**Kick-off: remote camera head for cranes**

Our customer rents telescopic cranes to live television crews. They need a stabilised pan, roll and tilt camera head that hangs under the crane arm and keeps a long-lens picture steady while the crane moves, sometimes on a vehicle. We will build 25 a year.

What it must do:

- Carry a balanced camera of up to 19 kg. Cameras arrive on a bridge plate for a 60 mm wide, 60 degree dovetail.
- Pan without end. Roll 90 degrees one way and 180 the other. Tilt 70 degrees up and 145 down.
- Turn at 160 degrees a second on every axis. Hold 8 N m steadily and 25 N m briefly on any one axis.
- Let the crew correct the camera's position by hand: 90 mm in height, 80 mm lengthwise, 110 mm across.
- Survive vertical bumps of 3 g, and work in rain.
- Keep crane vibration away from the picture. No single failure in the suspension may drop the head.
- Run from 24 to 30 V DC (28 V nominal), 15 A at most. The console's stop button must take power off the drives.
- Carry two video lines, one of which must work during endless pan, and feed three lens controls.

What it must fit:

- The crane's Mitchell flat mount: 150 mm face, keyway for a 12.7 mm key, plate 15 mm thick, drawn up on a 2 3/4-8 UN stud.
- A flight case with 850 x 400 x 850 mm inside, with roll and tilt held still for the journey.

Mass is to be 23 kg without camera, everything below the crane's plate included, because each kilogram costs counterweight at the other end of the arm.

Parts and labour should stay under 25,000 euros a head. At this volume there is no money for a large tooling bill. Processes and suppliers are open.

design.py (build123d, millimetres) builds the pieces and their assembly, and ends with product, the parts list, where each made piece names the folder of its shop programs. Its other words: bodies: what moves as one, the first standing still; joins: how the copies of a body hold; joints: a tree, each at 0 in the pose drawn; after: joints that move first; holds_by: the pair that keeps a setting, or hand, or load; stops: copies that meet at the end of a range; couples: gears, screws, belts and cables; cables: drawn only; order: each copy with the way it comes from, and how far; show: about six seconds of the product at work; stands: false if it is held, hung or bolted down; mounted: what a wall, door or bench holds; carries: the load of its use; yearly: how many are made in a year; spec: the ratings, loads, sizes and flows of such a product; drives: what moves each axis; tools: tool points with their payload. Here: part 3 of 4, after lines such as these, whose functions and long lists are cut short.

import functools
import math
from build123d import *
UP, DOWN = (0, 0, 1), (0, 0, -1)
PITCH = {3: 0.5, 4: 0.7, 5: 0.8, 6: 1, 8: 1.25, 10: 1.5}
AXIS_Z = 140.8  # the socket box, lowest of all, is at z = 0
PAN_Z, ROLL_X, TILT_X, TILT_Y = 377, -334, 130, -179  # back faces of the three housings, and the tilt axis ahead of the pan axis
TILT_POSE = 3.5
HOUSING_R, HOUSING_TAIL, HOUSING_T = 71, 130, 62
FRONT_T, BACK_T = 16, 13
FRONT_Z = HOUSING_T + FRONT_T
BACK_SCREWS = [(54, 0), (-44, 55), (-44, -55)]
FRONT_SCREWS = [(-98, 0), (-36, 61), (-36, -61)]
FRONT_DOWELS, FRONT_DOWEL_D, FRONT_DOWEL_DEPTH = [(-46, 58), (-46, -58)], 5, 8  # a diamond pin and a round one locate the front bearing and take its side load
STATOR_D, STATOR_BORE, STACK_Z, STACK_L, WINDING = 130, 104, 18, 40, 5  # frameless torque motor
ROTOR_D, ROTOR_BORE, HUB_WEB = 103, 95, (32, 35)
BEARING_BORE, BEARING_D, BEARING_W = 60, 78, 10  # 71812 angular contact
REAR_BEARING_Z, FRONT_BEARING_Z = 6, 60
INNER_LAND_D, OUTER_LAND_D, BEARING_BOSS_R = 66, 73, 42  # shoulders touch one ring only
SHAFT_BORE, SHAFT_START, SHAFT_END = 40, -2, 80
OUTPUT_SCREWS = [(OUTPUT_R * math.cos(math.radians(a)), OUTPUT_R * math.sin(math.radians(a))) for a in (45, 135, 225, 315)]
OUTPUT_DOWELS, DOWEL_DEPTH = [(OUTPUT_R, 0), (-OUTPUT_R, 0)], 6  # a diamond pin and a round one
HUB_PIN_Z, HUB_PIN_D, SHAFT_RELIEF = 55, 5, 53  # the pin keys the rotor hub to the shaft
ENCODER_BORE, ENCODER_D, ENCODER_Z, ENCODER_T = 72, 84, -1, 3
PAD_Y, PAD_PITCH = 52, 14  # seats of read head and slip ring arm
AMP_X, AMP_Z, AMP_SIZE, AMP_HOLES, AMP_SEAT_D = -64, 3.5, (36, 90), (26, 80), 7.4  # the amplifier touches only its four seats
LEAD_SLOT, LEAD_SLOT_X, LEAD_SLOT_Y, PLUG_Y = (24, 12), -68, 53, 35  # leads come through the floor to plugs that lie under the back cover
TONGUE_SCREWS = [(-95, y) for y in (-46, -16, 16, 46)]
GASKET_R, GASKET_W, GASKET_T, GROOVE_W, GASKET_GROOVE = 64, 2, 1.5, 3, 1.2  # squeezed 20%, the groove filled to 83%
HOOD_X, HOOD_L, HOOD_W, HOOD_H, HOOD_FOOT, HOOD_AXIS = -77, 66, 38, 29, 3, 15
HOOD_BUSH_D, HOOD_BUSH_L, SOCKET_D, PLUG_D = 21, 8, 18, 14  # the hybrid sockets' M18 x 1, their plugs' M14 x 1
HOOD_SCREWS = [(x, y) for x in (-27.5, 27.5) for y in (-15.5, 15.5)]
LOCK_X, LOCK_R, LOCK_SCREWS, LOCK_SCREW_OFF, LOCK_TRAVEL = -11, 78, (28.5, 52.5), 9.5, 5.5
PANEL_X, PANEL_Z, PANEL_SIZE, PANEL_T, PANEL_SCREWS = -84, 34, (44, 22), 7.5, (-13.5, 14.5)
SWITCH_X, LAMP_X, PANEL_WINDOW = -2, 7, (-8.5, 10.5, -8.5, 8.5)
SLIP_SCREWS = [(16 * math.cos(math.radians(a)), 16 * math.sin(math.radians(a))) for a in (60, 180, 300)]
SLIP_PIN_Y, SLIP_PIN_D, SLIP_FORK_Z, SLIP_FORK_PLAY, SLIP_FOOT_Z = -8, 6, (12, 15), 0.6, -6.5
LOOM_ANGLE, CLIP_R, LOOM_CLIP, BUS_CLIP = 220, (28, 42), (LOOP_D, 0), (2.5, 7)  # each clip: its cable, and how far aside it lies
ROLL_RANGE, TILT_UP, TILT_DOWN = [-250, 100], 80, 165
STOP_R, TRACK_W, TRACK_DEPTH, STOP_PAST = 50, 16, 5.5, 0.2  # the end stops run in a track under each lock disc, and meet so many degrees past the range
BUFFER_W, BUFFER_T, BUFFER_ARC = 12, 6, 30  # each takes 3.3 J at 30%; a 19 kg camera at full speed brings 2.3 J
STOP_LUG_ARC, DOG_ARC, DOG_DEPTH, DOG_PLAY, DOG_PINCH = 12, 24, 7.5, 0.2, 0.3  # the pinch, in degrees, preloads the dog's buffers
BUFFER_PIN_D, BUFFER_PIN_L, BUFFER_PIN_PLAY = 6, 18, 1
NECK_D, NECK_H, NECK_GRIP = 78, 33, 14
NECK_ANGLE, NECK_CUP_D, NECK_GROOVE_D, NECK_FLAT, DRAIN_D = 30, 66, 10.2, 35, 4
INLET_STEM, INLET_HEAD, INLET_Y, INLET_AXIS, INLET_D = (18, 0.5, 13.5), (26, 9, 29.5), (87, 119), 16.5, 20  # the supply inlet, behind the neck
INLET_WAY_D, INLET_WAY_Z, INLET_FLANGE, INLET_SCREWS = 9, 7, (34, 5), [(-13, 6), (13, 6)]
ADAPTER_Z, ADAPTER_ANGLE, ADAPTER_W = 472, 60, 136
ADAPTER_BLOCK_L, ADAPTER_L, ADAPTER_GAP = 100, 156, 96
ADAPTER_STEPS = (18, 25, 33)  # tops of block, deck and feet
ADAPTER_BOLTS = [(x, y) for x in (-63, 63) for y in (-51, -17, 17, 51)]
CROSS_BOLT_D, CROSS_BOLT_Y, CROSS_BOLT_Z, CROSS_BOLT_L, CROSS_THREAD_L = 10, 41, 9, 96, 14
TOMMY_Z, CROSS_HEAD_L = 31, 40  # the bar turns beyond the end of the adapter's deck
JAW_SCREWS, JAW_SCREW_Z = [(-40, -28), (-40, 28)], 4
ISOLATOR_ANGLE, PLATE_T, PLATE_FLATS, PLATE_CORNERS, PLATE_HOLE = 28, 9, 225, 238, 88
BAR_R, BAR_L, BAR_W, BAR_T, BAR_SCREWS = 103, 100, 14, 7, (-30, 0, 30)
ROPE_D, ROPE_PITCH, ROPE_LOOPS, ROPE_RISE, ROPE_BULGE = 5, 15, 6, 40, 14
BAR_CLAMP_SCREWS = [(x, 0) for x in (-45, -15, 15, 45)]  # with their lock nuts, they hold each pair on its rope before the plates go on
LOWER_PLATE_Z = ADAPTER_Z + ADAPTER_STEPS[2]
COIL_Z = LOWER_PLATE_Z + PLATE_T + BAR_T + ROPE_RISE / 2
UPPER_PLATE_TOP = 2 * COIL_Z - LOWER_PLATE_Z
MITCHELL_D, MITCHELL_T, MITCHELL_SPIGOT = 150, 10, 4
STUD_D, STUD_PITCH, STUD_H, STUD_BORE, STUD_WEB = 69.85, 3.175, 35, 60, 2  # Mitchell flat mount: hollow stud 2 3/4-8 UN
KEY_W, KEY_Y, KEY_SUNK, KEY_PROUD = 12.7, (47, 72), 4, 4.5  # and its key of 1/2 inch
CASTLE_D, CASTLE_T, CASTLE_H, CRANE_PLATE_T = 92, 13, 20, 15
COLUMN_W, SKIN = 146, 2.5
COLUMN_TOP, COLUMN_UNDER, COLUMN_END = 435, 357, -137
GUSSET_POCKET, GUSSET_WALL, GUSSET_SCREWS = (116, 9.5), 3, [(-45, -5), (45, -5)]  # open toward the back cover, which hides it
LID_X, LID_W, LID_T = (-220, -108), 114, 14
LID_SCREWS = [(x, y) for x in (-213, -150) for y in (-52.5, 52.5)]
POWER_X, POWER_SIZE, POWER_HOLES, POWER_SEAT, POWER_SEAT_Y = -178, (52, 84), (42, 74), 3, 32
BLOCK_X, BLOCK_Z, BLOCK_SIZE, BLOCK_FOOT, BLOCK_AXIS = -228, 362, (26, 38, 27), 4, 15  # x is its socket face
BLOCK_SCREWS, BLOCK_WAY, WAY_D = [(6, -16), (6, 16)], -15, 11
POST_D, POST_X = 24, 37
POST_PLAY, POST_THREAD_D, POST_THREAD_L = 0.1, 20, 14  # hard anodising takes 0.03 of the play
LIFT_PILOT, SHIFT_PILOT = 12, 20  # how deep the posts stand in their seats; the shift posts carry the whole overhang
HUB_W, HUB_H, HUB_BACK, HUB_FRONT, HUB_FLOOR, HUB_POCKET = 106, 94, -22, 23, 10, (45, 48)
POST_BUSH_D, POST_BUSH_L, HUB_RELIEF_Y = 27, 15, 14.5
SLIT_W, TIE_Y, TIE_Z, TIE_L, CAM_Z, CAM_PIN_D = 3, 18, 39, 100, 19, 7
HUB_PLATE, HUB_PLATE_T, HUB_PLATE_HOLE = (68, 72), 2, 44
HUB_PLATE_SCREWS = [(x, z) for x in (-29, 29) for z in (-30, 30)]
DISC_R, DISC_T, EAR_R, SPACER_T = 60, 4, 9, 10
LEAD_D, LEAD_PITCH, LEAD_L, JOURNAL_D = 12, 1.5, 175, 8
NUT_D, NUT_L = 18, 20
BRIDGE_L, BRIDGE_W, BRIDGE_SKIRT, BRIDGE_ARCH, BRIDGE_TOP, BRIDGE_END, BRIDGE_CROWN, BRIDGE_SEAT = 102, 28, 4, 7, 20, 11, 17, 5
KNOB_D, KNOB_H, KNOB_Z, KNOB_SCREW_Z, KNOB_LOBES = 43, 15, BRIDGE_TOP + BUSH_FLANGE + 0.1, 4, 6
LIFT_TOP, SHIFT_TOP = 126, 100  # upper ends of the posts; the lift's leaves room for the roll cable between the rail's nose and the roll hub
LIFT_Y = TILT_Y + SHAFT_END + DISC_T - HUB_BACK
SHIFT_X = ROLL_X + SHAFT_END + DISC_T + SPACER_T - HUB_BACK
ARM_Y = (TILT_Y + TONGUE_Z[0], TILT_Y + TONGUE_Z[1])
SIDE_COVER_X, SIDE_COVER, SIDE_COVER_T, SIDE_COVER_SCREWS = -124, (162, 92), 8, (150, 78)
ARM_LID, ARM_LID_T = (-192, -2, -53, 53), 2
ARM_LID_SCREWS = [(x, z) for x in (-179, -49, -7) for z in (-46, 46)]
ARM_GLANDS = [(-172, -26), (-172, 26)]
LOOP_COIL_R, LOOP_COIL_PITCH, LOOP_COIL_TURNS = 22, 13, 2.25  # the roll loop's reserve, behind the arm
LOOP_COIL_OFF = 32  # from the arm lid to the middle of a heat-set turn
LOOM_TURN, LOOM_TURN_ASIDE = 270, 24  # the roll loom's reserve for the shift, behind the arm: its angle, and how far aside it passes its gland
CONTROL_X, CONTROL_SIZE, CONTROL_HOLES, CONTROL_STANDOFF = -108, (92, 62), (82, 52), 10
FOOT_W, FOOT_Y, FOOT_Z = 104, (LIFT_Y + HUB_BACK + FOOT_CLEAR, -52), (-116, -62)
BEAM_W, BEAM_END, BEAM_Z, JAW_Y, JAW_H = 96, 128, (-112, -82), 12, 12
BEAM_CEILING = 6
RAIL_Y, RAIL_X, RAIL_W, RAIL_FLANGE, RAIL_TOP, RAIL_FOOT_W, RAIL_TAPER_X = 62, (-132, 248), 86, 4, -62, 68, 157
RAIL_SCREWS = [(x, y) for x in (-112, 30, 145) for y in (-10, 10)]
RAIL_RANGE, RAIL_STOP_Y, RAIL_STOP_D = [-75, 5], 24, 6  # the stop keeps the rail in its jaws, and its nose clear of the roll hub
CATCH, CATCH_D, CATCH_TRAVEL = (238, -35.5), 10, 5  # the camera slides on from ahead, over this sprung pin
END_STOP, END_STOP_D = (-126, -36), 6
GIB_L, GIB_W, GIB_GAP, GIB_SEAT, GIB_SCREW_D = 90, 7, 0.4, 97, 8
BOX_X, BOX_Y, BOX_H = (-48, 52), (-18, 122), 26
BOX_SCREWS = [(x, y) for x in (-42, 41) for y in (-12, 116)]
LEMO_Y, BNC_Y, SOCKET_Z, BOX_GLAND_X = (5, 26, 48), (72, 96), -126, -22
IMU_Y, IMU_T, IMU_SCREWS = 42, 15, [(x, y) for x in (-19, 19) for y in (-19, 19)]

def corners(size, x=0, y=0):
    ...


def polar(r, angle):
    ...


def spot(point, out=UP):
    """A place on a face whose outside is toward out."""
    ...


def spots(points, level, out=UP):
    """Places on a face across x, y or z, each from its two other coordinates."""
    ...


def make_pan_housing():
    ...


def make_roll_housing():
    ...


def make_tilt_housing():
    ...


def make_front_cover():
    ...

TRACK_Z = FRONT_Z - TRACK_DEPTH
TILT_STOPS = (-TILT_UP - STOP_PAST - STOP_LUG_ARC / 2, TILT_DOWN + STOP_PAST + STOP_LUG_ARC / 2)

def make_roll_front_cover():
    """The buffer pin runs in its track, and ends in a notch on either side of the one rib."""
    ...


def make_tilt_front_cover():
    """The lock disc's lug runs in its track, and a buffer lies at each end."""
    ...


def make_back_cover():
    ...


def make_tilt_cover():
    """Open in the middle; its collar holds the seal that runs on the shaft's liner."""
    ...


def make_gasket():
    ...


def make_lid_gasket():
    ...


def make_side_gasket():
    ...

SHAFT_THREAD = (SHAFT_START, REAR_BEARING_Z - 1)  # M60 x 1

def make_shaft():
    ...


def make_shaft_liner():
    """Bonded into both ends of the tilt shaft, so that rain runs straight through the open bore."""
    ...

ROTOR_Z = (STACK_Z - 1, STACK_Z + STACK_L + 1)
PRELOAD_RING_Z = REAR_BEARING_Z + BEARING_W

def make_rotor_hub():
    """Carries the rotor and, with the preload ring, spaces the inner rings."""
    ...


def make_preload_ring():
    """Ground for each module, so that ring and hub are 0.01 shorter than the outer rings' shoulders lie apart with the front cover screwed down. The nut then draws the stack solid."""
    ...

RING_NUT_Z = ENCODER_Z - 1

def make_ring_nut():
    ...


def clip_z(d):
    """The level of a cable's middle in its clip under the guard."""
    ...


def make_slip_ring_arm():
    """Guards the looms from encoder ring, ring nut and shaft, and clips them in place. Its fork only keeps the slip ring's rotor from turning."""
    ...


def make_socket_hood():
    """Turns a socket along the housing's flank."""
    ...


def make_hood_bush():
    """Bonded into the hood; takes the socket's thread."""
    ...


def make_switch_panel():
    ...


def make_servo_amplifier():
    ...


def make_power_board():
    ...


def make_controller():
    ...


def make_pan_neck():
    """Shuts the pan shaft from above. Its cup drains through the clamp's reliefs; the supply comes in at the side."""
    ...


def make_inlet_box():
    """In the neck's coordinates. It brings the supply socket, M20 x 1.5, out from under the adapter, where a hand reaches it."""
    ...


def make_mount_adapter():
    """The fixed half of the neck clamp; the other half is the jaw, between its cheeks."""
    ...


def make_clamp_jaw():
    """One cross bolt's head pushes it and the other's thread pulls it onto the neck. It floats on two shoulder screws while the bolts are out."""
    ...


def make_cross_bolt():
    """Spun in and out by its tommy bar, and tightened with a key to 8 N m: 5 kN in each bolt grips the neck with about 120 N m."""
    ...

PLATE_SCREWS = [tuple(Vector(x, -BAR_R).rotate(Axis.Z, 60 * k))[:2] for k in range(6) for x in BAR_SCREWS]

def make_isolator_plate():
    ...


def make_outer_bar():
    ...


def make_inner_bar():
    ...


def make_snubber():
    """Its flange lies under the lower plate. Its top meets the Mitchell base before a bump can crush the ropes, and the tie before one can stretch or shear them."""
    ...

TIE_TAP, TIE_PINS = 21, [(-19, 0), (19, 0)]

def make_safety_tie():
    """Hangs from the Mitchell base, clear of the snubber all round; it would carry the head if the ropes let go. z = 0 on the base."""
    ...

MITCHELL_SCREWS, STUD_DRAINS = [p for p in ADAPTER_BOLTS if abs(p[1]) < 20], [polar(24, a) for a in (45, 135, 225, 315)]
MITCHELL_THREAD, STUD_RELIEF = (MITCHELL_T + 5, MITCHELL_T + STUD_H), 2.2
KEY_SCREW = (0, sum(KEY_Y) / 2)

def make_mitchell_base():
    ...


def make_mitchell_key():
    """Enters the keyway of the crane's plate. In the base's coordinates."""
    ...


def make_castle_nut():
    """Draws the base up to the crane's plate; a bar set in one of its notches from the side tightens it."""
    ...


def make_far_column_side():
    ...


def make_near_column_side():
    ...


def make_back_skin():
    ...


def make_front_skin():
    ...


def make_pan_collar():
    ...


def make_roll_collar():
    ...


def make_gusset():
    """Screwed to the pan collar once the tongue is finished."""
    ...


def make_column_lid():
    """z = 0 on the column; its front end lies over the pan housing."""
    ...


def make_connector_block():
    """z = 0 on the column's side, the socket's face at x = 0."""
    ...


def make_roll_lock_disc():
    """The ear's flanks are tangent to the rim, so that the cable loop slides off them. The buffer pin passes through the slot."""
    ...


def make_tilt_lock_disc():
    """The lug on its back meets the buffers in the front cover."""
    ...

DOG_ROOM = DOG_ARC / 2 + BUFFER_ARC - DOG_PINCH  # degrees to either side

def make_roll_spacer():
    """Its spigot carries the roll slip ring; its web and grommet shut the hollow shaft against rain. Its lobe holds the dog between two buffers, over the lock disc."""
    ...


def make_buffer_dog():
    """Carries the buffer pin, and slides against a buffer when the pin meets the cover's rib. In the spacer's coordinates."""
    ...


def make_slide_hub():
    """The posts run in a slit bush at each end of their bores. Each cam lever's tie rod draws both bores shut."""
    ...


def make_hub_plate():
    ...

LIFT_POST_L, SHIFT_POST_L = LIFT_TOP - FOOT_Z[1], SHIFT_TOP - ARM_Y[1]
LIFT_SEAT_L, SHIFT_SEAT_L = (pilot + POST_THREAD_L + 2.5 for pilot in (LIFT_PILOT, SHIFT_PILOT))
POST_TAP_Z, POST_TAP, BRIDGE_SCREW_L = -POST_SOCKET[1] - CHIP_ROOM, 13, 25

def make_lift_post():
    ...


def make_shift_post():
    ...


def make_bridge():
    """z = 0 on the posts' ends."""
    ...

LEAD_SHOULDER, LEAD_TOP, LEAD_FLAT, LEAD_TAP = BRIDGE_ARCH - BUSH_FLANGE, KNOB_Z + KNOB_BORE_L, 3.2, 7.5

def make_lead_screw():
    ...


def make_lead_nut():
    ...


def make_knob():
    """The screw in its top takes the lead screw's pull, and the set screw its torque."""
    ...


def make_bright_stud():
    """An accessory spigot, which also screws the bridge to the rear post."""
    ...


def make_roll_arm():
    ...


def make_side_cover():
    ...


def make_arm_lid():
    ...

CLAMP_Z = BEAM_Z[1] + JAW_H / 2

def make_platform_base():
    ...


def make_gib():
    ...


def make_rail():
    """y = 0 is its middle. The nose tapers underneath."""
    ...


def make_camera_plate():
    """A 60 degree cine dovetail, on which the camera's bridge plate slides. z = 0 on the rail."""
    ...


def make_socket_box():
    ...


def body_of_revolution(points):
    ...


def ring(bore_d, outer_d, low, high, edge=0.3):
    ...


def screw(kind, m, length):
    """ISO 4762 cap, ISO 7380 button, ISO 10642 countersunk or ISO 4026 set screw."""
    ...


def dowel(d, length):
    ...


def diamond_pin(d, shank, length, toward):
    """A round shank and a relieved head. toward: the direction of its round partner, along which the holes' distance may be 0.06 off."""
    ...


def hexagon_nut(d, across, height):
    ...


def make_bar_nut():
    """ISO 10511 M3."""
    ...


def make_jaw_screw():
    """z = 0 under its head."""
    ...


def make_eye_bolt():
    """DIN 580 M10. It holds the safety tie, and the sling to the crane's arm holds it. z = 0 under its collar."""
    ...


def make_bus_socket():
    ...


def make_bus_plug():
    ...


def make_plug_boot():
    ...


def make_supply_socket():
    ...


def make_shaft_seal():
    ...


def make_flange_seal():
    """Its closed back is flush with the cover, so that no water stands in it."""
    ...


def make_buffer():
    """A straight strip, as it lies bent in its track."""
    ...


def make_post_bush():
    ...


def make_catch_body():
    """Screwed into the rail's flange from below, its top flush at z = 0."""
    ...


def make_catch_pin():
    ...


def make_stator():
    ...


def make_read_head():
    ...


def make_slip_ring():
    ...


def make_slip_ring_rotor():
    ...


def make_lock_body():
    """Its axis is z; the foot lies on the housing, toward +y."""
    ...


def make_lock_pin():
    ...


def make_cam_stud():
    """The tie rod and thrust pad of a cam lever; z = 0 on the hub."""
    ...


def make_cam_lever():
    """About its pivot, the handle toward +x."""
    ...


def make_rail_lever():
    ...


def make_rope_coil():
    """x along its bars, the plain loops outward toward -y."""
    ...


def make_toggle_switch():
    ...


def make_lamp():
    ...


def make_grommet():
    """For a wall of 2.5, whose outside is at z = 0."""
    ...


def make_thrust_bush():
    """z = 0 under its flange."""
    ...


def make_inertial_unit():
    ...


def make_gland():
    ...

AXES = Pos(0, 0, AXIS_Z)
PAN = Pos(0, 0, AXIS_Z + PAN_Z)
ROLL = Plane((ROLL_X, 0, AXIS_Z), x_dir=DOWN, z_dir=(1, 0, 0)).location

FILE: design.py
TILT = Plane((TILT_X, TILT_Y, AXIS_Z), x_dir=(1, 0, 0), z_dir=(0, 1, 0)).location
HOUSINGS = [PAN, ROLL, TILT]
SHAFTS = [PAN * Rot(0, 0, NECK_ANGLE), ROLL, TILT * Rot(0, 0, TILT_POSE)]
CRADLE = Pos(TILT_X, 0, AXIS_Z) * Rot(0, TILT_POSE, 0)
SHIFT = Plane((SHIFT_X, 0, AXIS_Z), x_dir=UP, z_dir=(0, 1, 0)).location
LIFT = CRADLE * Pos(0, LIFT_Y, 0)
HUBS = [SHIFT, LIFT]
BRIDGES = [SHIFT * Pos(0, 0, SHIFT_TOP), LIFT * Pos(0, 0, LIFT_TOP)]
CAM_STUDS = [hub * spot((HUB_W / 2, TIE_Y, z), (1, 0, 0)) * Rot(0, 0, a) for hub, z, a in ((SHIFT, -TIE_Z, -100), (SHIFT, TIE_Z, -115), (LIFT, TIE_Z, 90), (LIFT, -TIE_Z, 0))]
CAM_LEVERS = [place * Pos(0, 0, CAM_Z) * Rot(0, -a, 0) for place, a in zip(CAM_STUDS, (60, 30, 0, 0))]
RAIL = CRADLE * Pos(0, RAIL_Y, 0)
ADAPTER = AXES * Pos(0, 0, ADAPTER_Z) * Rot(0, 0, ADAPTER_ANGLE)
LOWER_PLATE = AXES * Pos(0, 0, LOWER_PLATE_Z) * Rot(0, 0, ISOLATOR_ANGLE)
UPPER_PLATE = AXES * Pos(0, 0, UPPER_PLATE_TOP) * Rot(0, 0, ISOLATOR_ANGLE + 60) * Rot(0, 180, 0)
MITCHELL = UPPER_PLATE * Rot(0, 0, ADAPTER_ANGLE - ISOLATOR_ANGLE) * Rot(180, 0, 0)
COILS = [AXES * Rot(0, 0, ISOLATOR_ANGLE + 60 * k) * Pos(0, -BAR_R, COIL_Z) for k in range(6)]

CROSS_BOLTS = [ADAPTER * spot((s * ADAPTER_BLOCK_L / 2, s * CROSS_BOLT_Y, CROSS_BOLT_Z), (s, 0, 0)) * Rot(0, 0, a) for s, a in ((-1, 130), (1, -50))]
HOODS = [ROLL * spot((HOOD_X, -HOUSING_R, HOUSING_T / 2), (0, -1, 0)), TILT * spot((HOOD_X, HOUSING_R, HOUSING_T / 2), (0, 1, 0))]
LOCKS = [ROLL * Pos(LOCK_X, LOCK_R, 0), TILT * Pos(LOCK_X, -LOCK_R, 0)]
PANEL = PAN * spot((PANEL_X, -HOUSING_R, PANEL_Z), (0, -1, 0))
BLOCK = AXES * spot((BLOCK_X, -COLUMN_W / 2, BLOCK_Z), (0, -1, 0))
SOCKETS = [BLOCK * spot((0, 0, BLOCK_AXIS), (1, 0, 0))] + [hood * spot((HOOD_L / 2, 0, HOOD_AXIS), (1, 0, 0)) for hood in HOODS]
NECK = SHAFTS[0] * Pos(0, 0, SHAFT_END)
INLET = NECK * spot((0, INLET_Y[1], INLET_AXIS), (0, 1, 0))
SPACER = ROLL * Pos(0, 0, SHAFT_END + DISC_T)
BUFFERS = [*[SPACER * Rot(0, 0, a) * Pos(0, 0, DOG_DEPTH - BUFFER_T) for a in (-DOG_ROOM, DOG_ROOM - BUFFER_ARC)],
           *[TILT * Rot(0, 0, a) * Pos(0, 0, TRACK_Z) for a in (TILT_STOPS[0] - BUFFER_ARC, TILT_STOPS[1])]]
LID = AXES * Pos(0, 0, COLUMN_TOP)
SIDE = AXES * spot((SIDE_COVER_X, ARM_Y[0], 0), (0, -1, 0))
INNER_LID = AXES * spot((0, ARM_Y[1], 0), (0, 1, 0))
AMPS = [place * spot((AMP_X, 0, AMP_Z), DOWN) for place in HOUSINGS]
POWER = LID * spot((POWER_X, 0, POWER_SEAT), DOWN)
CONTROL = INNER_LID * spot((CONTROL_X, 0, -CONTROL_STANDOFF), DOWN)
IMU = CRADLE * spot((0, IMU_Y, BEAM_Z[1] - BEAM_CEILING), DOWN)
GLANDS = [INNER_LID * place for place in spots(ARM_GLANDS, ARM_LID_T)] + [CRADLE * spot((BOX_GLAND_X, BOX_Y[0], SOCKET_Z), (0, -1, 0))]


def on(frames, points, level, out=UP):
    """The places of screws on one face, in each of some frames."""
    return [frame * place for frame in (frames if isinstance(frames, list) else [frames]) for place in spots(points, level, out)]


def each(places, piece):
    return [place * piece for place in places]


if __name__ == "__main__":
    cap, button, sunk, grub = (functools.partial(screw, kind) for kind in ("ISO4762", "ISO7380", "ISO10642", "ISO4026"))
    bearings = [place * Pos(0, 0, z) for place in HOUSINGS for z in (REAR_BEARING_Z, FRONT_BEARING_Z)]
    bar_places = lambda flip: [coil * Pos(0, 0, side * ROPE_RISE / 2) * Rot(180 * (side * flip > 0), 0, 0) for coil in COILS for side in (-1, 1)]
    assembly = Compound(children=[
        MITCHELL * make_mitchell_base(),  # Mitchell base-1
        MITCHELL * make_mitchell_key(),  # Mitchell key-1
        *each(on(MITCHELL, [KEY_SCREW], MITCHELL_T + KEY_PROUD), sunk(4, 14)),  # Key screw
        MITCHELL * Pos(0, 0, MITCHELL_T + CRANE_PLATE_T) * make_castle_nut(),  # Castle nut-1
        MITCHELL * Pos(0, 0, -MITCHELL_SPIGOT) * make_safety_tie(),  # Safety tie-1
        MITCHELL * Pos(0, 0, STUD_WEB) * make_eye_bolt(),  # Eye bolt-1
        *each([LOWER_PLATE, UPPER_PLATE], make_isolator_plate()),  # Isolator plate
        *each(COILS, make_rope_coil()),  # Rope coil
        *each(bar_places(1), make_outer_bar()),  # Outer bar
        *each(bar_places(-1), make_inner_bar()),  # Inner bar
        *each(on(bar_places(1), BAR_CLAMP_SCREWS, -BAR_T, DOWN), sunk(3, 20)),  # Bar clamp screw
        *each(on(bar_places(1), BAR_CLAMP_SCREWS, BAR_T), make_bar_nut()),  # Bar clamp nut
        *each(on([LOWER_PLATE, UPPER_PLATE], PLATE_SCREWS, 0, DOWN), sunk(4, 22)),  # Bar screw
        *each(on(MITCHELL, MITCHELL_SCREWS, MITCHELL_T), sunk(6, 18)),  # Mitchell screw
        LOWER_PLATE * make_snubber(),  # Snubber-1
        ADAPTER * make_mount_adapter(),  # Mount adapter-1
        ADAPTER * make_clamp_jaw(),  # Clamp jaw-1
        *each(on(ADAPTER, JAW_SCREWS, JAW_SCREW_Z, DOWN), make_jaw_screw()),  # Jaw screw
        *each(on(ADAPTER, ADAPTER_BOLTS, ADAPTER_STEPS[2] - 6, DOWN), cap(6, 14)),  # Adapter bolt
        *each(CROSS_BOLTS, make_cross_bolt()),  # Cross bolt
        *each([place * spot((-8, 0, TOMMY_Z), (1, 0, 0)) for place in CROSS_BOLTS], dowel(4, 30)),  # Tommy bar
        NECK * make_pan_neck(),  # Pan neck-1
        NECK * make_inlet_box(),  # Inlet box-1
        *each(on(NECK, INLET_SCREWS, NECK_FLAT + INLET_FLANGE[1], (0, 1, 0)), cap(4, 14)),  # Inlet screw
        INLET * make_supply_socket(),  # Supply socket-1
        *each(SHAFTS[:2], make_slip_ring()),  # Slip ring
        *each([PAN, ROLL], make_slip_ring_rotor()),  # Slip ring rotor
        *each([PAN, ROLL], make_slip_ring_arm()),  # Slip ring arm
        *each(on(SHAFTS[:2], SLIP_SCREWS, SHAFT_END - 3, DOWN), cap(3, 8)),  # Slip ring screw
        *each(on([PAN, ROLL], [(-PAD_PITCH / 2, -PAD_Y), (PAD_PITCH / 2, -PAD_Y)], SLIP_FOOT_Z, DOWN), cap(3, 18)),  # Slip arm screw
        PAN * make_pan_housing(),  # Pan housing-1
        ROLL * make_roll_housing(),  # Roll housing-1
        TILT * make_tilt_housing(),  # Tilt housing-1
        *each(HOUSINGS, make_stator()),  # Stator
        *each(SHAFTS, ring(ROTOR_BORE, ROTOR_D, *ROTOR_Z)),  # Rotor
        *each(SHAFTS, make_rotor_hub()),  # Rotor hub
        *each(on(SHAFTS, [(0, HUB_PIN_Z)], SHAFT_RELIEF / 2, (1, 0, 0)), dowel(HUB_PIN_D, 8)),  # Hub pin
        *each(on(SHAFTS, [(0, 0)], PRELOAD_RING_Z), make_preload_ring()),  # Preload ring
        *each(SHAFTS, make_shaft()),  # Shaft
        *each(HOUSINGS, make_flange_seal()),  # Flange seal
        SHAFTS[2] * make_shaft_liner(),  # Shaft liner-1
        TILT * make_shaft_seal(),  # Shaft seal-1
        *each(bearings, ring(BEARING_BORE, INNER_LAND_D + 1, 0, BEARING_W)),  # Bearing inner ring
        *each(bearings, ring(INNER_LAND_D + 1.1, BEARING_D, 0, BEARING_W)),  # Bearing outer ring
        *each(SHAFTS, make_ring_nut()),  # Ring nut
        *each(SHAFTS, ring(ENCODER_BORE, ENCODER_D, ENCODER_Z, ENCODER_Z + ENCODER_T)),  # Encoder ring
        *each(HOUSINGS, make_read_head()),  # Read head
        *each(on(HOUSINGS, [(-PAD_PITCH / 2, PAD_Y), (PAD_PITCH / 2, PAD_Y)], ENCODER_Z, DOWN), cap(3, 12)),  # Read head screw
        PAN * make_front_cover(),  # Front cover-1
        ROLL * make_roll_front_cover(),  # Roll front cover-1
        TILT * make_tilt_front_cover(),  # Tilt front cover-1
        *each(on(HOUSINGS, FRONT_DOWELS[:1], HOUSING_T - FRONT_DOWEL_DEPTH), diamond_pin(FRONT_DOWEL_D, FRONT_DOWEL_DEPTH, FRONT_DOWEL_DEPTH + FRONT_T, 90)),  # Front cover diamond pin
        *each(on(HOUSINGS, FRONT_DOWELS[1:], HOUSING_T - FRONT_DOWEL_DEPTH), dowel(FRONT_DOWEL_D, FRONT_DOWEL_DEPTH + FRONT_T)),  # Front cover dowel
        SPACER * make_buffer_dog(),  # Buffer dog-1
        SPACER * Pos(STOP_R, 0, DOG_DEPTH - DOG_PLAY - BUFFER_PIN_L) * dowel(BUFFER_PIN_D, BUFFER_PIN_L),  # Buffer pin-1
        *each(BUFFERS, make_buffer()),  # Buffer
        *each(on(HOUSINGS, FRONT_SCREWS, FRONT_Z - 2.5), cap(3, 20)),  # Front cover screw
        *each([PAN, ROLL], make_back_cover()),  # Back cover
        TILT * make_tilt_cover(),  # Tilt cover-1
        *each([place * Pos(0, 0, -GASKET_GROOVE) for place in HOUSINGS], make_gasket()),  # Gasket
        *each(on(HOUSINGS, BACK_SCREWS, -BACK_T, DOWN), sunk(3, 20)),  # Back cover screw
        *each(AMPS, make_servo_amplifier()),  # Servo amplifier
        POWER * make_power_board(),  # Power board-1
        CONTROL * make_controller(),  # Controller-1
        *each(on(AMPS, corners(AMP_HOLES), 1.6) + on(POWER, corners(POWER_HOLES), 1.6) + on(CONTROL, corners(CONTROL_HOLES), 1.6), cap(3, 6)),  # Board screw
        *each(on([PAN, TILT], TONGUE_SCREWS, 0, DOWN), cap(5, 14)),  # Tongue screw
        *each(on(ROLL, TONGUE_SCREWS, 0, DOWN), cap(5, 18)),  # Roll tongue screw
        *each(on([SHAFTS[0], SHAFTS[2]], OUTPUT_SCREWS, SHAFT_END + NECK_GRIP), cap(5, 25)),  # Output screw
        *each(on(ROLL, OUTPUT_SCREWS, SHAFT_END + NECK_GRIP + SPACER_T), cap(5, 35)),  # Roll output screw
        *each(on([SHAFTS[0], SHAFTS[2]], OUTPUT_DOWELS[:1], SHAFT_END - DOWEL_DEPTH), diamond_pin(4, DOWEL_DEPTH, 14, 0)),  # Output diamond pin
        *each(on([SHAFTS[0], SHAFTS[2]], OUTPUT_DOWELS[1:], SHAFT_END - DOWEL_DEPTH), dowel(4, 14)),  # Output dowel
        *each(on(ROLL, OUTPUT_DOWELS[:1], SHAFT_END - DOWEL_DEPTH), diamond_pin(4, DOWEL_DEPTH, 24, 0)),  # Roll output diamond pin
        *each(on(ROLL, OUTPUT_DOWELS[1:], SHAFT_END - DOWEL_DEPTH), dowel(4, 24)),  # Roll output dowel
        AXES * make_near_column_side(),  # Near column side-1
        AXES * make_far_column_side(),  # Far column side-1
        AXES * make_back_skin(),  # Back skin-1
        AXES * make_front_skin(),  # Front skin-1
        PAN * make_pan_collar(),  # Pan collar-1
        ROLL * make_roll_collar(),  # Roll collar-1
        PAN * make_gusset(),  # Gusset-1
        *each(on(PAN, GUSSET_SCREWS, GUSSET_WALL - HOUSING_TAIL, (1, 0, 0)), cap(3, 8)),  # Gusset screw
        LID * make_column_lid(),  # Column lid-1
        LID * Pos(POWER_X, 0, GASKET_GROOVE - GASKET_T) * make_lid_gasket(),  # Lid gasket-1
        *each(on(LID, LID_SCREWS, LID_T), button(3, 18)),  # Column lid screw
        BLOCK * make_connector_block(),  # Connector block-1
        *each([BLOCK * Pos(BLOCK_WAY, 0, 0), SPACER * Pos(0, 0, SPACER_T)], make_grommet()),  # Grommet
        PANEL * make_switch_panel(),  # Switch panel-1
        PANEL * Pos(SWITCH_X, 0, PANEL_T) * make_toggle_switch(),  # Toggle switch-1
        PANEL * Pos(SWITCH_X, 0, PANEL_T) * hexagon_nut(6, 10, 3),  # Switch nut-1
        PANEL * Pos(LAMP_X, 0, PANEL_T - 4) * make_lamp(),  # Lamp-1
        *each(on(PANEL, [(x, 0) for x in PANEL_SCREWS], PANEL_T), button(3, 12)),  # Panel screw
        *each(HOODS, make_socket_hood()),  # Socket hood
        *each(SOCKETS[1:], make_hood_bush()),  # Hood bush
        *each(on(HOODS, HOOD_SCREWS, HOOD_FOOT) + on(BLOCK, BLOCK_SCREWS, BLOCK_FOOT), button(3, 8)),  # Hood screw
        *each(SOCKETS, make_bus_socket()),  # Bus socket
        *each(on(SOCKETS, [(0, 0)], 9), make_bus_plug()),  # Bus plug
        *each(on(SOCKETS, [(0, 0)], 37), make_plug_boot()),  # Plug boot
        *each([LOCKS[0] * Pos(0, 0, sum(LOCK_SCREWS)) * Rot(180, 0, 0), LOCKS[1]], make_lock_body()),  # Lock body
        *each(LOCKS, make_lock_pin()),  # Lock pin
        *each([lock * spot((LOCK_SCREW_OFF, -s * (LOCK_R - HOUSING_R - 2.5), z), (0, s, 0)) for lock, s in zip(LOCKS, (1, -1)) for z in LOCK_SCREWS], button(3, 8)),  # Lock screw
        SPACER * Rot(180, 0, 0) * make_roll_lock_disc(),  # Roll lock disc-1
        SHAFTS[2] * Pos(0, 0, SHAFT_END) * make_tilt_lock_disc(),  # Tilt lock disc-1
        SPACER * make_roll_spacer(),  # Roll spacer-1
        *each(HUBS, make_slide_hub()),  # Slide hub
        *each([hub * Pos(x, 0, z) for hub in HUBS for z in (-HUB_H / 2, HUB_H / 2 - POST_BUSH_L) for x in (-POST_X, POST_X)], make_post_bush()),  # Post bush
        *each(on(HUBS, [(0, 0)], HUB_FRONT, (0, 1, 0)), make_hub_plate()),  # Hub plate
        *each(on(HUBS, HUB_PLATE_SCREWS, HUB_FRONT + HUB_PLATE_T, (0, 1, 0)), button(3, 8)),  # Hub plate screw
        *each(CAM_STUDS, make_cam_stud()),  # Cam stud
        *each(CAM_LEVERS, make_cam_lever()),  # Cam lever
        *each([place * Rot(90, 0, 0) for place in CAM_LEVERS], ring(4, CAM_PIN_D, -6.5, 6.5)),  # Cam pin
        *each([hub * Pos(0, 0, HUB_H / 2) for hub in HUBS], make_lead_nut()),  # Lead nut
        *each(on(BRIDGES[0], [(-POST_X, 0), (POST_X, 0)], 0), make_shift_post()),  # Shift post
        *each(on(BRIDGES[1], [(-POST_X, 0), (POST_X, 0)], 0), make_lift_post()),  # Lift post
        *each(BRIDGES, make_bridge()),  # Bridge
        *each(on(BRIDGES[0], [(-POST_X, 0), (POST_X, 0)], BRIDGE_SEAT) + on(BRIDGES[1], [(POST_X, 0)], BRIDGE_SEAT), cap(5, BRIDGE_SCREW_L)),  # Bridge screw
        BRIDGES[1] * Pos(-POST_X, 0, BRIDGE_SEAT) * make_bright_stud(),  # Bright stud-1
        *each(on(BRIDGES, [(0, 0)], BRIDGE_ARCH, DOWN) + on(BRIDGES, [(0, 0)], BRIDGE_TOP), make_thrust_bush()),  # Thrust bush
        *each(BRIDGES, make_lead_screw()),  # Lead screw
        *each([place * Pos(0, 0, KNOB_Z) for place in BRIDGES], make_knob()),  # Knob
        *each(on(BRIDGES, [(0, KNOB_Z + KNOB_SCREW_Z)], LEAD_FLAT + 5, (0, 1, 0)), grub(4, 5)),  # Knob set screw
        *each(on(BRIDGES, [(0, 0)], KNOB_Z + KNOB_H), sunk(3, 10)),  # Knob screw
        AXES * make_roll_arm(),  # Roll arm-1
        SIDE * make_side_cover(),  # Side cover-1
        SIDE * Pos(0, 0, GASKET_GROOVE - GASKET_T) * make_side_gasket(),  # Side gasket-1
        *each(on(SIDE, corners(SIDE_COVER_SCREWS), SIDE_COVER_T), sunk(3, 12)),  # Side cover screw
        INNER_LID * make_arm_lid(),  # Arm lid-1
        *each(on(INNER_LID, ARM_LID_SCREWS, ARM_LID_T), button(3, 8)),  # Arm lid screw
        *each(on(INNER_LID, corners(CONTROL_HOLES, CONTROL_X), 0, DOWN), ring(3, 5.5, 0, CONTROL_STANDOFF, 0.1)),  # Standoff
        *each(on(INNER_LID, corners(CONTROL_HOLES, CONTROL_X), ARM_LID_T), button(3, 6)),  # Standoff screw
        *each(GLANDS, make_gland()),  # Gland
        *each(on(INNER_LID, ARM_GLANDS, 0, DOWN), hexagon_nut(12, 18, 6)),  # Gland nut
        CRADLE * make_platform_base(),  # Platform base-1
        CRADLE * make_gib(),  # Gib-1
        CRADLE * spot((0, BEAM_END + 1, CLAMP_Z), (0, 1, 0)) * make_rail_lever(),  # Rail lever-1
        RAIL * make_rail(),  # Rail-1
        RAIL * Pos(0, 0, RAIL_TOP) * make_camera_plate(),  # Camera plate-1
        *each(on(RAIL, RAIL_SCREWS, BEAM_Z[1] + 10, DOWN), cap(4, 16)),  # Rail screw
        RAIL * Pos(*END_STOP, RAIL_TOP) * cap(END_STOP_D, 6),  # End stop-1
        RAIL * Pos(*CATCH, RAIL_TOP) * make_catch_body(),  # Catch body-1
        RAIL * Pos(*CATCH, RAIL_TOP) * make_catch_pin(),  # Catch pin-1
        RAIL * spot((0, RAIL_STOP_Y, BEAM_Z[1] - BEAM_CEILING), DOWN) * cap(RAIL_STOP_D, 10),  # Rail stop-1
        IMU * make_inertial_unit(),  # Inertial unit-1
        *each(on(IMU, IMU_SCREWS, IMU_T), cap(3, 20)),  # Inertial unit screw
        CRADLE * make_socket_box(),  # Socket box-1
        *each(on(CRADLE, BOX_SCREWS, BEAM_Z[0] - BOX_H + 5.5, DOWN), cap(3, 25)),  # Box screw
        *each(on(CRADLE, [(y, SOCKET_Z) for y in LEMO_Y], BOX_X[1], (1, 0, 0)), body_of_revolution([(0, -14), (6, -14), (6, 0), (7, 0), (7, 2, 0.5), (4.5, 2), (4.5, -5), (0, -5)])),  # Lens socket
        *each(on(CRADLE, [(y, SOCKET_Z) for y in BNC_Y], BOX_X[1], (1, 0, 0)), body_of_revolution([(0, -12), (5, -12), (5, 0), (7, 0), (7, 3, 0.5), (4.8, 3), (4.8, 13), (4, 13), (4, 5), (0, 5)])),  # Video socket
    ])


# ---- The product
def copies(name, *numbers):
    return [f"{name}-{n}" for n in numbers]


def lot(name, k, size):
    """The k-th set of a piece that comes in sets."""
    return copies(name, *range((k - 1) * size + 1, k * size + 1))


def point(frame, *p):
    return [round(v, 3) for v in (frame * Pos(*p)).position]


def way(frame, *v):
    return [round(c, 4) for c in ((frame * Pos(*v)).position - frame.position).normalized()]


def put(names, frame=None, side=UP, travel=40, **more):
    names = [names] if isinstance(names, str) else names
    return {"put": names, "from": way(frame, *side), "travel": travel, **more} if frame else {"put": names}


def cable(d, *stations, finish="black rubber"):
    """Each station: body, frame, point and heading in that frame."""
    return {"d": d, "finish": finish, "through": [[body, point(frame, *p), way(frame, *v)] for body, frame, p, v in stations]}


def made(name, material="aluminium 6061-T6", finish="#17181c anodised", **more):
    return {name: {"folder": name.lower().replace(" ", "_"), "material": material, "finish": finish, **more}}


def bought(names, what, finish=None, **more):
    return {name: {"bought": what, **({"finish": finish} if finish else {}), **more} for name in names.split(", ")}


def thread(male, d, pitch, start, end):
    return {"male": male, "d": d, "pitch": pitch, "from": list(start), "to": list(end)}


def axial(male, d, pitch, z0, z1):
    return thread(male, d, pitch, (0, 0, z0), (0, 0, z1))


def post_threads(length, pilot):
    tip = -length - pilot - POST_THREAD_L
    return [axial(True, POST_THREAD_D, 1.5, tip, tip + POST_THREAD_L - 2.5), axial(False, 5, 0.8, POST_TAP_Z, POST_TAP_Z - POST_TAP)]


def clamp_thread(side):
    return thread(False, 8, 1.25, *[(side * x, -side * CROSS_BOLT_Y, CROSS_BOLT_Z) for x in (ADAPTER_BLOCK_L / 2, ADAPTER_BLOCK_L / 2 - 17)])


def pins(place, k):
    """The k-th pair of locating pins."""
    return [f"{place} dowel-{k}", f"{place} diamond pin-{k}"]


def tongue_screws(k):
    return [lot("Tongue screw", 1, 4), lot("Roll tongue screw", 1, 4), lot("Tongue screw", 2, 4)][k - 1]


def stator_side(k):
    """What stays with the housing of drive k: housing, back cover and front cover first."""
    return [["Pan housing-1", "Roll housing-1", "Tilt housing-1"][k - 1], ["Back cover-1", "Back cover-2", "Tilt cover-1"][k - 1], ["Front cover-1", "Roll front cover-1", "Tilt front cover-1"][k - 1],
            *[f"{name}-{k}" for name in ("Stator", "Flange seal", "Read head", "Gasket", "Servo amplifier")], *lot("Bearing outer ring", k, 2), *lot("Read head screw", k, 2),
            *lot("Front cover screw", k, 3), *pins("Front cover", k), *lot("Back cover screw", k, 3), *lot("Board screw", k, 4), *tongue_screws(k)]


def rotor_side(k):
    return [f"{name}-{k}" for name in ("Shaft", "Rotor", "Rotor hub", "Hub pin", "Preload ring", "Ring nut", "Encoder ring")] + lot("Bearing inner ring", k, 2)


def slip_arm_parts(k):
    return [f"Slip ring arm-{k}", *lot("Slip arm screw", k, 2)]


def hub_parts(k):
    return [LOCK_DISCS[k - 1], *[f"{name}-{k}" for name in ("Slide hub", "Hub plate", "Lead nut")], *lot("Post bush", k, 4), *lot("Hub plate screw", k, 4), *[n for name in CAM_PARTS for n in lot(name, k, 2)]]


def flank_parts(k):
    """Hood, socket, plug and lock on the roll (1) and tilt (2) housings."""
    return [*[f"{name}-{k}" for name in ("Socket hood", "Hood bush", "Lock body")], *lot("Hood screw", k, 4), *lot("Lock screw", k, 2), *[f"{name}-{k + 1}" for name in ("Bus socket", "Bus plug", "Plug boot")]]


def drive_steps(k, name, *more):
    housing, shaft = HOUSINGS[k - 1], SHAFTS[k - 1]
    bearing = lambda n: [f"Bearing outer ring-{n}", f"Bearing inner ring-{n}"]
    return [{"group": f"{name} rotor", "steps": [put(f"Rotor hub-{k}"), put(f"Rotor-{k}", shaft, DOWN, 50)]},
            {"group": f"{name} spindle", "steps": [put(stator_side(k)[2]), put(bearing(2 * k), housing), put(f"Flange seal-{k}", housing), put(f"Shaft-{k}", shaft, UP, 90), put(f"Hub pin-{k}", shaft, (1, 0, 0), 45),
                                                   put(f"@{name} rotor", shaft, DOWN, 70), put(f"Preload ring-{k}", shaft, DOWN)]},
            {"group": f"{name} drive", "steps": [put(stator_side(k)[0]), put(f"Stator-{k}", housing, UP, 55), put(bearing(2 * k - 1), housing, DOWN), put(pins("Front cover", k), housing),
                                                 put(f"@{name} spindle", housing, UP, 85), put(lot("Front cover screw", k, 3), housing), put(f"Ring nut-{k}", shaft, DOWN), put(f"Encoder ring-{k}", shaft, DOWN),
                                                 put(f"Read head-{k}", housing, DOWN), put(lot("Read head screw", k, 2), housing, DOWN), put(f"Servo amplifier-{k}", housing, DOWN),
                                                 put(lot("Board screw", k, 4), housing, DOWN), *more]}]


def slip_ring_steps(k):
    return [put([f"Slip ring-{k}", f"Slip ring rotor-{k}"], HOUSINGS[k - 1], DOWN), put(lot("Slip ring screw", k, 3), HOUSINGS[k - 1], DOWN)]


def slip_arm_steps(k):
    return [put(slip_arm_parts(k)[0], HOUSINGS[k - 1], DOWN), put(slip_arm_parts(k)[1:], HOUSINGS[k - 1], DOWN)]


def flank_steps(k):
    hood, flank = HOODS[k - 1], (0, 1 if k == 1 else -1, 0)
    return [put(f"Socket hood-{k}", hood), put(lot("Hood screw", k, 4), hood), put(f"Hood bush-{k}", SOCKETS[k], UP, 15), put(f"Bus socket-{k + 1}", SOCKETS[k], UP, 15),
            put([f"Lock body-{k}", f"Lock pin-{k}"], LOCKS[k - 1], flank), put(lot("Lock screw", k, 2), LOCKS[k - 1], flank)]

def hub_steps(k, dowels, screws, *spacer):
    hub, front, bushes = HUBS[k - 1], (0, 1, 0), lot("Post bush", k, 4)
    return [put(dowels, hub, front), put(LOCK_DISCS[k - 1], hub, front), *[put(s, hub, front, 100) for s in spacer], put(f"Slide hub-{k}", hub, front), put(screws, hub, front, 70), put(f"Lead nut-{k}", hub),
            put(bushes[:2], hub, DOWN, 20), put(bushes[2:], hub, UP, 20), put(f"Hub plate-{k}", hub, front), put(lot("Hub plate screw", k, 4), hub, front)]


def bridge_steps(k, screws):
    hub = HUBS[k - 1]
    return [{"group": f"bridge {k}", "steps": [put(f"Bridge-{k}"), put(f"Thrust bush-{k}", hub, DOWN, 20), put(f"Thrust bush-{k + 2}", hub, UP, 20)]},
            put(f"Lead screw-{k}", hub, UP, 140), put(f"@bridge {k}", hub, UP, 50), put(screws, hub), put(f"Knob-{k}", hub), put(f"Knob screw-{k}", hub), put(f"Knob set screw-{k}", hub, (0, 1, 0), 20),
            *[put([f"{name}-{n}" for name in CAM_PARTS], hub, (1, 0, 0), 110) for n in (2 * k - 1, 2 * k)]]


def close_steps(k, cover=None):
    housing = HOUSINGS[k - 1]
    return [put(f"Gasket-{k}", housing, DOWN), put(cover or stator_side(k)[1], housing, DOWN), put(lot("Back cover screw", k, 3), housing, DOWN)]


def coil_steps(k):
    """Inner bars and nuts slide in from the coil's end."""
    inside = lambda names, lift: {"put": names, "path": [[0, 0, lift], [round(110 * v, 2) for v in way(COILS[k - 1], 1, 0, 0)]]}
    count, sides = len(BAR_CLAMP_SCREWS), ((2 * k - 1, 1), (2 * k, -1))
    clamp = lambda n, s: [put(f"Outer bar-{n}", AXES, (0, 0, -s)), put(lot("Bar clamp screw", n, count), AXES, (0, 0, -s)), inside(lot("Bar clamp nut", n, count), 8 * s)]
    return {"group": f"coil {k}", "steps": [put(f"Rope coil-{k}"), *[inside([f"Inner bar-{n}"], 3 * s) for n, s in sides], *[step for n, s in sides for step in clamp(n, s)]]}


def to_plug(body, f, side):
    """From the bay through a slot in the floor, into the amplifier's motor (1) or supply (-1) plug."""
    return [(body, f, (AMP_X - 3, side * (LEAD_SLOT_Y + 2), 11), DOWN), (body, f, (AMP_X, side * (PLUG_Y + 8), -1), (0, -side, 0)), (body, f, (AMP_X, side * PLUG_Y, -1), (0, -side, 0))]


def drive_cables(k, body):
    f = HOUSINGS[k - 1]
    return [cable(4, (body, f, (-STATOR_D / 2 + 3, 0, 16), (-1, 0, 0.2)), (body, f, (-80, 20, 22), (0, 1, 0.2)), *to_plug(body, f, 1), finish="#b03a1e rubber"),
            cable(2.5, (body, f, (-11, 49, 2), (-1, -0.2, 0)), (body, f, (-36, 37, -3), (-1, -0.7, -0.2)), (body, f, (-51, 27, -2), (-1, -0.4, 0.5)), finish="grey rubber")]


def backward(stations):
    return [(body, frame, p, tuple(-c for c in v)) for body, frame, p, v in reversed(stations)]


def to_amplifier(body, f):
    """From the tongue to the supply plug."""
    return [(body, f, (-125, -30, 30), (1, 0, 0)), (body, f, (-85, -46, 30), (1, -0.6, 0)), *to_plug(body, f, -1)]


def to_bus_plug(body, f, x=0):
    """The same way for the bus; a second lead lies x aside."""
    return [(body, f, (-125, -22 - x, 22), (1, 0, 0)), (body, f, (-90, -41 - x, 23), (1, -0.9, 0)), (body, f, (-74 - x, -LEAD_SLOT_Y, 11), DOWN), (body, f, (-75 - x, -42, -6), (0, 1, 0)),
            (body, f, (-76.5 - x / 3, -27, -2), (0, 0.5, 1))]


def in_clip(f, clip, *radii):
    """Inward through a clip of the slip ring arm."""
    d, aside = clip
    return [("column", f * Rot(0, 0, LOOM_ANGLE), (r, aside, clip_z(d)), (-1, 0, 0)) for r in radii]


def to_slip_ring(f):
    """From the tongue through the floor's slot, and on under the guard."""
    return [("column", f, (-125, -36, 39), (1, 0, 0)), ("column", f, (-80, -50, 38), (1, -0.3, -0.2)), ("column", f, (-60, -LEAD_SLOT_Y, 11), DOWN), *in_clip(f, LOOM_CLIP, 59, 21),
            *[("column", f, (*polar(1.5, LOOM_ANGLE), z), UP) for z in (12, 17)]]


def down_the_column(y):
    return [("column", AXES, (-245, y, 372), (-0.5, 0, -1)), ("column", AXES, (-306, y, 205), DOWN)]


def arm_way(y, z=29):
    return "roll arm", TILT, (-140, y, z), (1, 0, 0)


def tilt_loop(y):
    """One hanging turn of the slack at the tilt axis."""
    x = -y / 2
    return [("roll arm", AXES, (x + 178, y - 146, -130), DOWN), ("roll arm", AXES, (x + 150, y - 135, -190), (-1, 0.3, -0.2)), ("cradle", CRADLE, (x - 14, y - 122, -158), (-0.2, 0.2, 1))]


def loop_coil():
    """The heat-set turns that end the roll loop, before its gland."""
    lead = LOOP_COIL_PITCH / (2 * math.pi * LOOP_COIL_R)
    return [("roll arm", GLANDS[1], (LOOP_COIL_PITCH * a / 360, LOOP_COIL_R * (1 - c), LOOP_COIL_OFF + LOOP_COIL_R * s), (-lead, -s, -c))
            for a in range(round(360 * LOOP_COIL_TURNS), -1, -45) for c, s in [polar(1, a)]]


def loom_turn():
    """The heat-set turn that ends the roll loom, before its gland. It gives as the shift moves the arm out, and keeps the slack away from the rail."""
    lead = LOOM_TURN_ASIDE / 2 * 180 / LOOM_TURN / LOOP_COIL_R
    return [("roll arm", GLANDS[0], (LOOM_TURN_ASIDE / 2 * (1 - u), LOOP_COIL_R * (1 - c), LOOP_COIL_OFF + LOOP_COIL_R * s), (-lead * v, -s, -c))
            for a in range(LOOM_TURN, -1, -45) for (c, s), (u, v) in [(polar(1, a), polar(1, 180 * a / LOOM_TURN))]]


FORK = ("roll arm", AXES, (-160, ARM_Y[1] - 29, 24), (1, -0.3, 0))  # where the roll loom parts, in the arm's bay
TO_ARM = [("roll hub", ROLL, (0, 0, SHAFT_END), UP), ("roll hub", SPACER, (0, 0, SPACER_T - SKIN), UP), ("roll hub", SHIFT, (-6, -9, 0), (-0.9, 1, 0)),
          ("roll hub", SHIFT, (-12.5, 8, 0), (0, 1, 0)), ("roll hub", SHIFT, (-10, 22, 0), (0.4, 1, 0)), ("roll arm", SHIFT, (24, 48, -6), (1, 0, -0.1)), ("roll arm", SHIFT, (62, 34, -56), (0.1, 0, -1)),
          *loom_turn(), ("roll arm", GLANDS[0], (0, 0, -8), DOWN), FORK]
LOCK_DISCS, CAM_PARTS = ["Roll lock disc-1", "Tilt lock disc-1"], ["Cam stud", "Cam lever", "Cam pin"]
BLACK, GREY, STEEL, BRIGHT = "#17181c paint", "#8b8a88 anodised", "stainless steel", "chrome"
SHEET, STRONG, RUBBER = "aluminium 5052-H32", "aluminium 7075-T6", ("rubber EPDM", "black rubber")
WELDED = ["Near column side-1", "Far column side-1", "Back skin-1", "Front skin-1", "Pan collar-1", "Roll collar-1"]
CAM_NAME, LOCK_NAME = "eccentric cam lever M6 x 100 with thrust pad", "flanged latch plunger 6 mm with rest positions"
SLIP_NAME, BEARING_NAME = "capsule slip ring, 30 ways of 2 A and a 75 ohm coaxial way, 25 x 58", "sealed angular contact ball bearing 71812 (60 x 78 x 10)"
MOTOR_NAME = "frameless torque motor 130 x 40, 24 V, 1.56 N m/A, 1.45 ohm, 8 N m at 5.1 A, 25 N m peak at 16 A"
HYBRID = "two 75 ohm coaxial contacts and ten poles of 3 A"
PLUG_NAME, CATCH_NAME = f"keyed circular plug M14 x 1, {HYBRID}, with boot and cable grip", "sprung stop pin 7 x 5, body M10 x 1"
HUB_HALF = HUB_H / 2
TILT_RANGE = [TILT_POSE - TILT_DOWN, TILT_POSE + TILT_UP]
LIFT_RANGE = [BRIDGE_SKIRT + HUB_HALF - LIFT_TOP, -HUB_HALF - FOOT_Z[1]]
SHIFT_RANGE = [BRIDGE_SKIRT + HUB_HALF - SHIFT_TOP, -HUB_HALF - ARM_Y[1]]

product = {
    "name": "Flight Head 5 TV three-axis remote camera head",
    "yearly": 25,
    "pieces": {
        **made("Mitchell base", finish="aluminium", threads=[axial(True, STUD_D, STUD_PITCH, *MITCHELL_THREAD)]), **made("Mitchell key", STRONG, "aluminium"),
        **made("Castle nut", finish="aluminium", threads=[axial(False, STUD_D, STUD_PITCH, 0, CASTLE_T)]), **made("Safety tie", STRONG, "#34353a anodised", threads=[axial(False, 10, PITCH[10], 0, -TIE_TAP)]),
        **made("Isolator plate", finish=GREY), **made("Outer bar", finish=GREY), **made("Inner bar", finish=GREY), **made("Snubber", finish="#34353a anodised"),
        **made("Mount adapter", finish="#8f8782 anodised", threads=[clamp_thread(1)]), **made("Clamp jaw", finish="#8f8782 anodised", threads=[clamp_thread(-1)]),
        **made("Cross bolt", "stainless steel 303", STEEL, threads=[axial(True, 8, 1.25, -CROSS_BOLT_L, CROSS_THREAD_L - CROSS_BOLT_L - 1.5)]),
        **made("Pan neck"), **made("Inlet box"), **made("Slip ring arm", "PA12", "#17181c plastic"), **made("Pan housing"), **made("Roll housing"), **made("Tilt housing"),
        **made("Front cover"), **made("Roll front cover"), **made("Tilt front cover"), **made("Back cover"), **made("Tilt cover"),
        **made("Gasket", *RUBBER), **made("Lid gasket", *RUBBER), **made("Side gasket", *RUBBER),
        **made("Shaft", STRONG, "#3a3345 anodised", threads=[axial(True, BEARING_BORE, 1, *SHAFT_THREAD)]), **made("Shaft liner", finish="#3a3345 anodised"),
        **made("Rotor hub", finish="aluminium"), **made("Ring nut", finish="aluminium", threads=[axial(False, BEARING_BORE, 1, RING_NUT_Z, REAR_BEARING_Z)]),
        **made("Servo amplifier", "FR4", "green"), **made("Power board", "FR4", "green"), **made("Controller", "FR4", "green"),
        **made("Near column side", SHEET, BLACK), **made("Far column side", SHEET, BLACK), **made("Back skin", SHEET, BLACK), **made("Front skin", SHEET, BLACK),
        **made("Pan collar", finish=BLACK), **made("Roll collar", finish=BLACK), **made("Gusset"), **made("Column lid"), **made("Connector block"), **made("Switch panel"),
        **made("Socket hood", "PA12", "#17181c plastic"), **made("Hood bush", "brass C360", "brass", threads=[axial(False, SOCKET_D, 1, 0, -HOOD_BUSH_L)]),
        **made("Roll lock disc"), **made("Tilt lock disc"), **made("Roll spacer"), **made("Slide hub"), **made("Hub plate"), **made("Bridge"), **made("Knob"),
        **made("Lift post", STRONG, "#262a33 anodised", threads=post_threads(LIFT_POST_L, LIFT_PILOT)), **made("Shift post", STRONG, "#262a33 anodised", threads=post_threads(SHIFT_POST_L, SHIFT_PILOT)),
        **made("Lead screw", "stainless steel 304", "blackened steel", threads=[axial(True, LEAD_D, LEAD_PITCH, -LEAD_L, -2)]),
        **made("Lead nut", "phosphor bronze", "bronze", threads=[axial(False, LEAD_D, LEAD_PITCH, -NUT_L, 2)]),
        **made("Bright stud", "stainless steel 303", STEEL, threads=[axial(True, 5, 0.8, -BRIDGE_SCREW_L, -2)]),
        **made("Roll arm", threads=[thread(False, POST_THREAD_D, 1.5, (SHIFT_X, ARM_Y[1] - SHIFT_PILOT, z), (SHIFT_X, ARM_Y[1] - SHIFT_SEAT_L, z)) for z in (-POST_X, POST_X)]),
        **made("Side cover"), **made("Arm lid", SHEET),
        **made("Platform base", threads=[thread(False, POST_THREAD_D, 1.5, (x, LIFT_Y, FOOT_Z[1] - LIFT_PILOT), (x, LIFT_Y, FOOT_Z[1] - LIFT_SEAT_L)) for x in (-POST_X, POST_X)]),
        **made("Gib", "brass C360", "brass"), **made("Rail", STRONG, "#23262e anodised"), **made("Camera plate", STRONG, "#33363c anodised"), **made("Socket box"),
        **made("Preload ring", "stainless steel 420", STEEL), **made("Buffer dog", STRONG, "#34353a anodised"),
        **bought("Rope coil", "stainless wire rope 5 mm 7 x 19", STEEL, material="stainless steel 304", grams=85),
        **bought("Stator", MOTOR_NAME, "copper", grams=1320), **bought("Rotor", MOTOR_NAME, "steel", grams=390),
        **bought("Bearing inner ring", BEARING_NAME, "steel", grams=45), **bought("Bearing outer ring", BEARING_NAME, "steel", grams=60),
        **bought("Encoder ring", "magnetic code ring 72 x 84 of a 19-bit absolute encoder", "blackened steel", grams=25),
        **bought("Read head", "absolute encoder read head, 5 V, SSI at 3.3 V levels", "blue plastic", grams=8),
        **bought("Slip ring", SLIP_NAME, "black plastic", grams=55), **bought("Slip ring rotor", SLIP_NAME, "black plastic", grams=12),
        **bought("Inertial unit", "inertial measuring unit, three gyros and three accelerometers, 5 V, RS-485", "#b3261e paint", grams=50),
        **bought("Toggle switch", "miniature toggle switch 30 V 5 A", BRIGHT, grams=5, threads=[axial(True, 6, 0.75, -3, 4)]), **bought("Switch nut", "ISO4035 M6x0.75", BRIGHT), **bought("Lamp", "LED 3", "#8fdc3c plastic"),
        **bought("Supply socket", "sealed circular hybrid socket M23, two poles of 30 A, four of 7 A and a 75 ohm coaxial contact, M20 x 1.5 behind", BRIGHT, grams=42, threads=[axial(True, INLET_D, 1.5, 0, -8)]),
        **bought("Bus socket", f"keyed circular panel socket M18 x 1, {HYBRID}", BRIGHT, grams=17, threads=[axial(True, SOCKET_D, 1, 0, -7), axial(False, PLUG_D, 1, 9, 2)]),
        **bought("Bus plug", PLUG_NAME, BRIGHT, grams=30, threads=[axial(True, PLUG_D, 1, 0, -6)]), **bought("Plug boot", PLUG_NAME, "black plastic", grams=4),
        **bought("Lens socket", "keyed push-pull panel socket M12 x 1, 7 poles", BRIGHT, grams=9, threads=[axial(True, 12, 1, 0, -10)]),
        **bought("Video socket", "BNC panel socket 75 ohm, M10 x 0.75", BRIGHT, grams=10, threads=[axial(True, 10, 0.75, 0, -10)]),
        **bought("Gland", "GLAND M12", "black plastic"), **bought("Gland nut", "ISO4035 M12x1.5"),
        **bought("Grommet", "snap-in cable grommet 7 x 11 x 2.5", "black rubber", material="rubber", grams=0.6),
        **bought("Shaft seal", "rotary shaft seal 40 x 47 x 4", "black rubber", material="rubber NBR", grams=3),
        **bought("Flange seal", "springless rotary lip seal 70 x 78 x 5", "black rubber", material="rubber NBR", grams=8),
        **bought("Buffer", "urethane strip 12 x 6, 26 long, 90 Shore A", "black rubber", material="TPU", grams=2.3),
        **bought("Buffer pin", "hardened dowel pin ISO 8734 6 x 18", "blackened steel", material="steel", grams=4),
        **bought("Catch body", CATCH_NAME, STEEL, grams=6, threads=[axial(True, CATCH_D, 1, 0, -RAIL_FLANGE)]), **bought("Catch pin", CATCH_NAME, STEEL, grams=3),
        **bought("Lock body", LOCK_NAME, "blackened steel", grams=35), **bought("Lock pin", LOCK_NAME, "blackened steel", grams=22),
        **bought("Cam stud", CAM_NAME, "blackened steel", material="steel", grams=30, threads=[axial(True, 6, 1, -TIE_L, 14 - TIE_L)]), **bought("Cam lever", CAM_NAME, BLACK, grams=14),
        **bought("Cam pin", CAM_NAME, STEEL, material="steel", grams=2.6),
        **bought("Rail lever", "flat tension lever M8 x 32, 100 long", "#4a4a44 paint", material="steel", grams=85, threads=[axial(True, GIB_SCREW_D, PITCH[GIB_SCREW_D], GIB_SEAT - BEAM_END - 1, 0)]),
        **bought("Thrust bush", "flanged bush 8 x 10 x 5.5, flange 15 x 1, bronze lined with PTFE", "bronze", material="bronze", grams=2),
        **bought("Post bush", "slit plain bush 24 x 27 x 15, polyamide with PTFE", "black plastic", material="PA6", grams=2.3),
        **bought("Jaw screw", "shoulder screw 4 x 14, M3", STEEL, material="stainless steel 304", grams=2.5, threads=[axial(True, 3, 0.5, JAW_SCREW_Z - ADAPTER_STEPS[0], JAW_SCREW_Z - ADAPTER_STEPS[1])]),
        **bought("Standoff", "brass spacer M3 x 10, tapped through", "brass", grams=1.5, threads=[axial(False, 3, 0.5, 0, CONTROL_STANDOFF)]),
        **bought("Tommy bar", "ISO2338 4x30", STEEL), **bought("Output dowel", "ISO2338 4x14"), **bought("Roll output dowel", "ISO2338 4x24"),
        **bought("Front cover dowel", "ISO2338 5x24", "blackened steel"), **bought("Hub pin", "ISO2338 5x8"),
        **bought("Front cover diamond pin", "hardened diamond locating pin, press shank 5 x 8, head 4.96 x 16", "blackened steel", material="steel", grams=2.8),
        **bought("Output diamond pin", "hardened diamond locating pin, press shank 4 x 6, head 3.96 x 8", "steel", material="steel", grams=1.1),
        **bought("Roll output diamond pin", "hardened diamond locating pin, press shank 4 x 6, head 3.96 x 18", "steel", material="steel", grams=1.8),
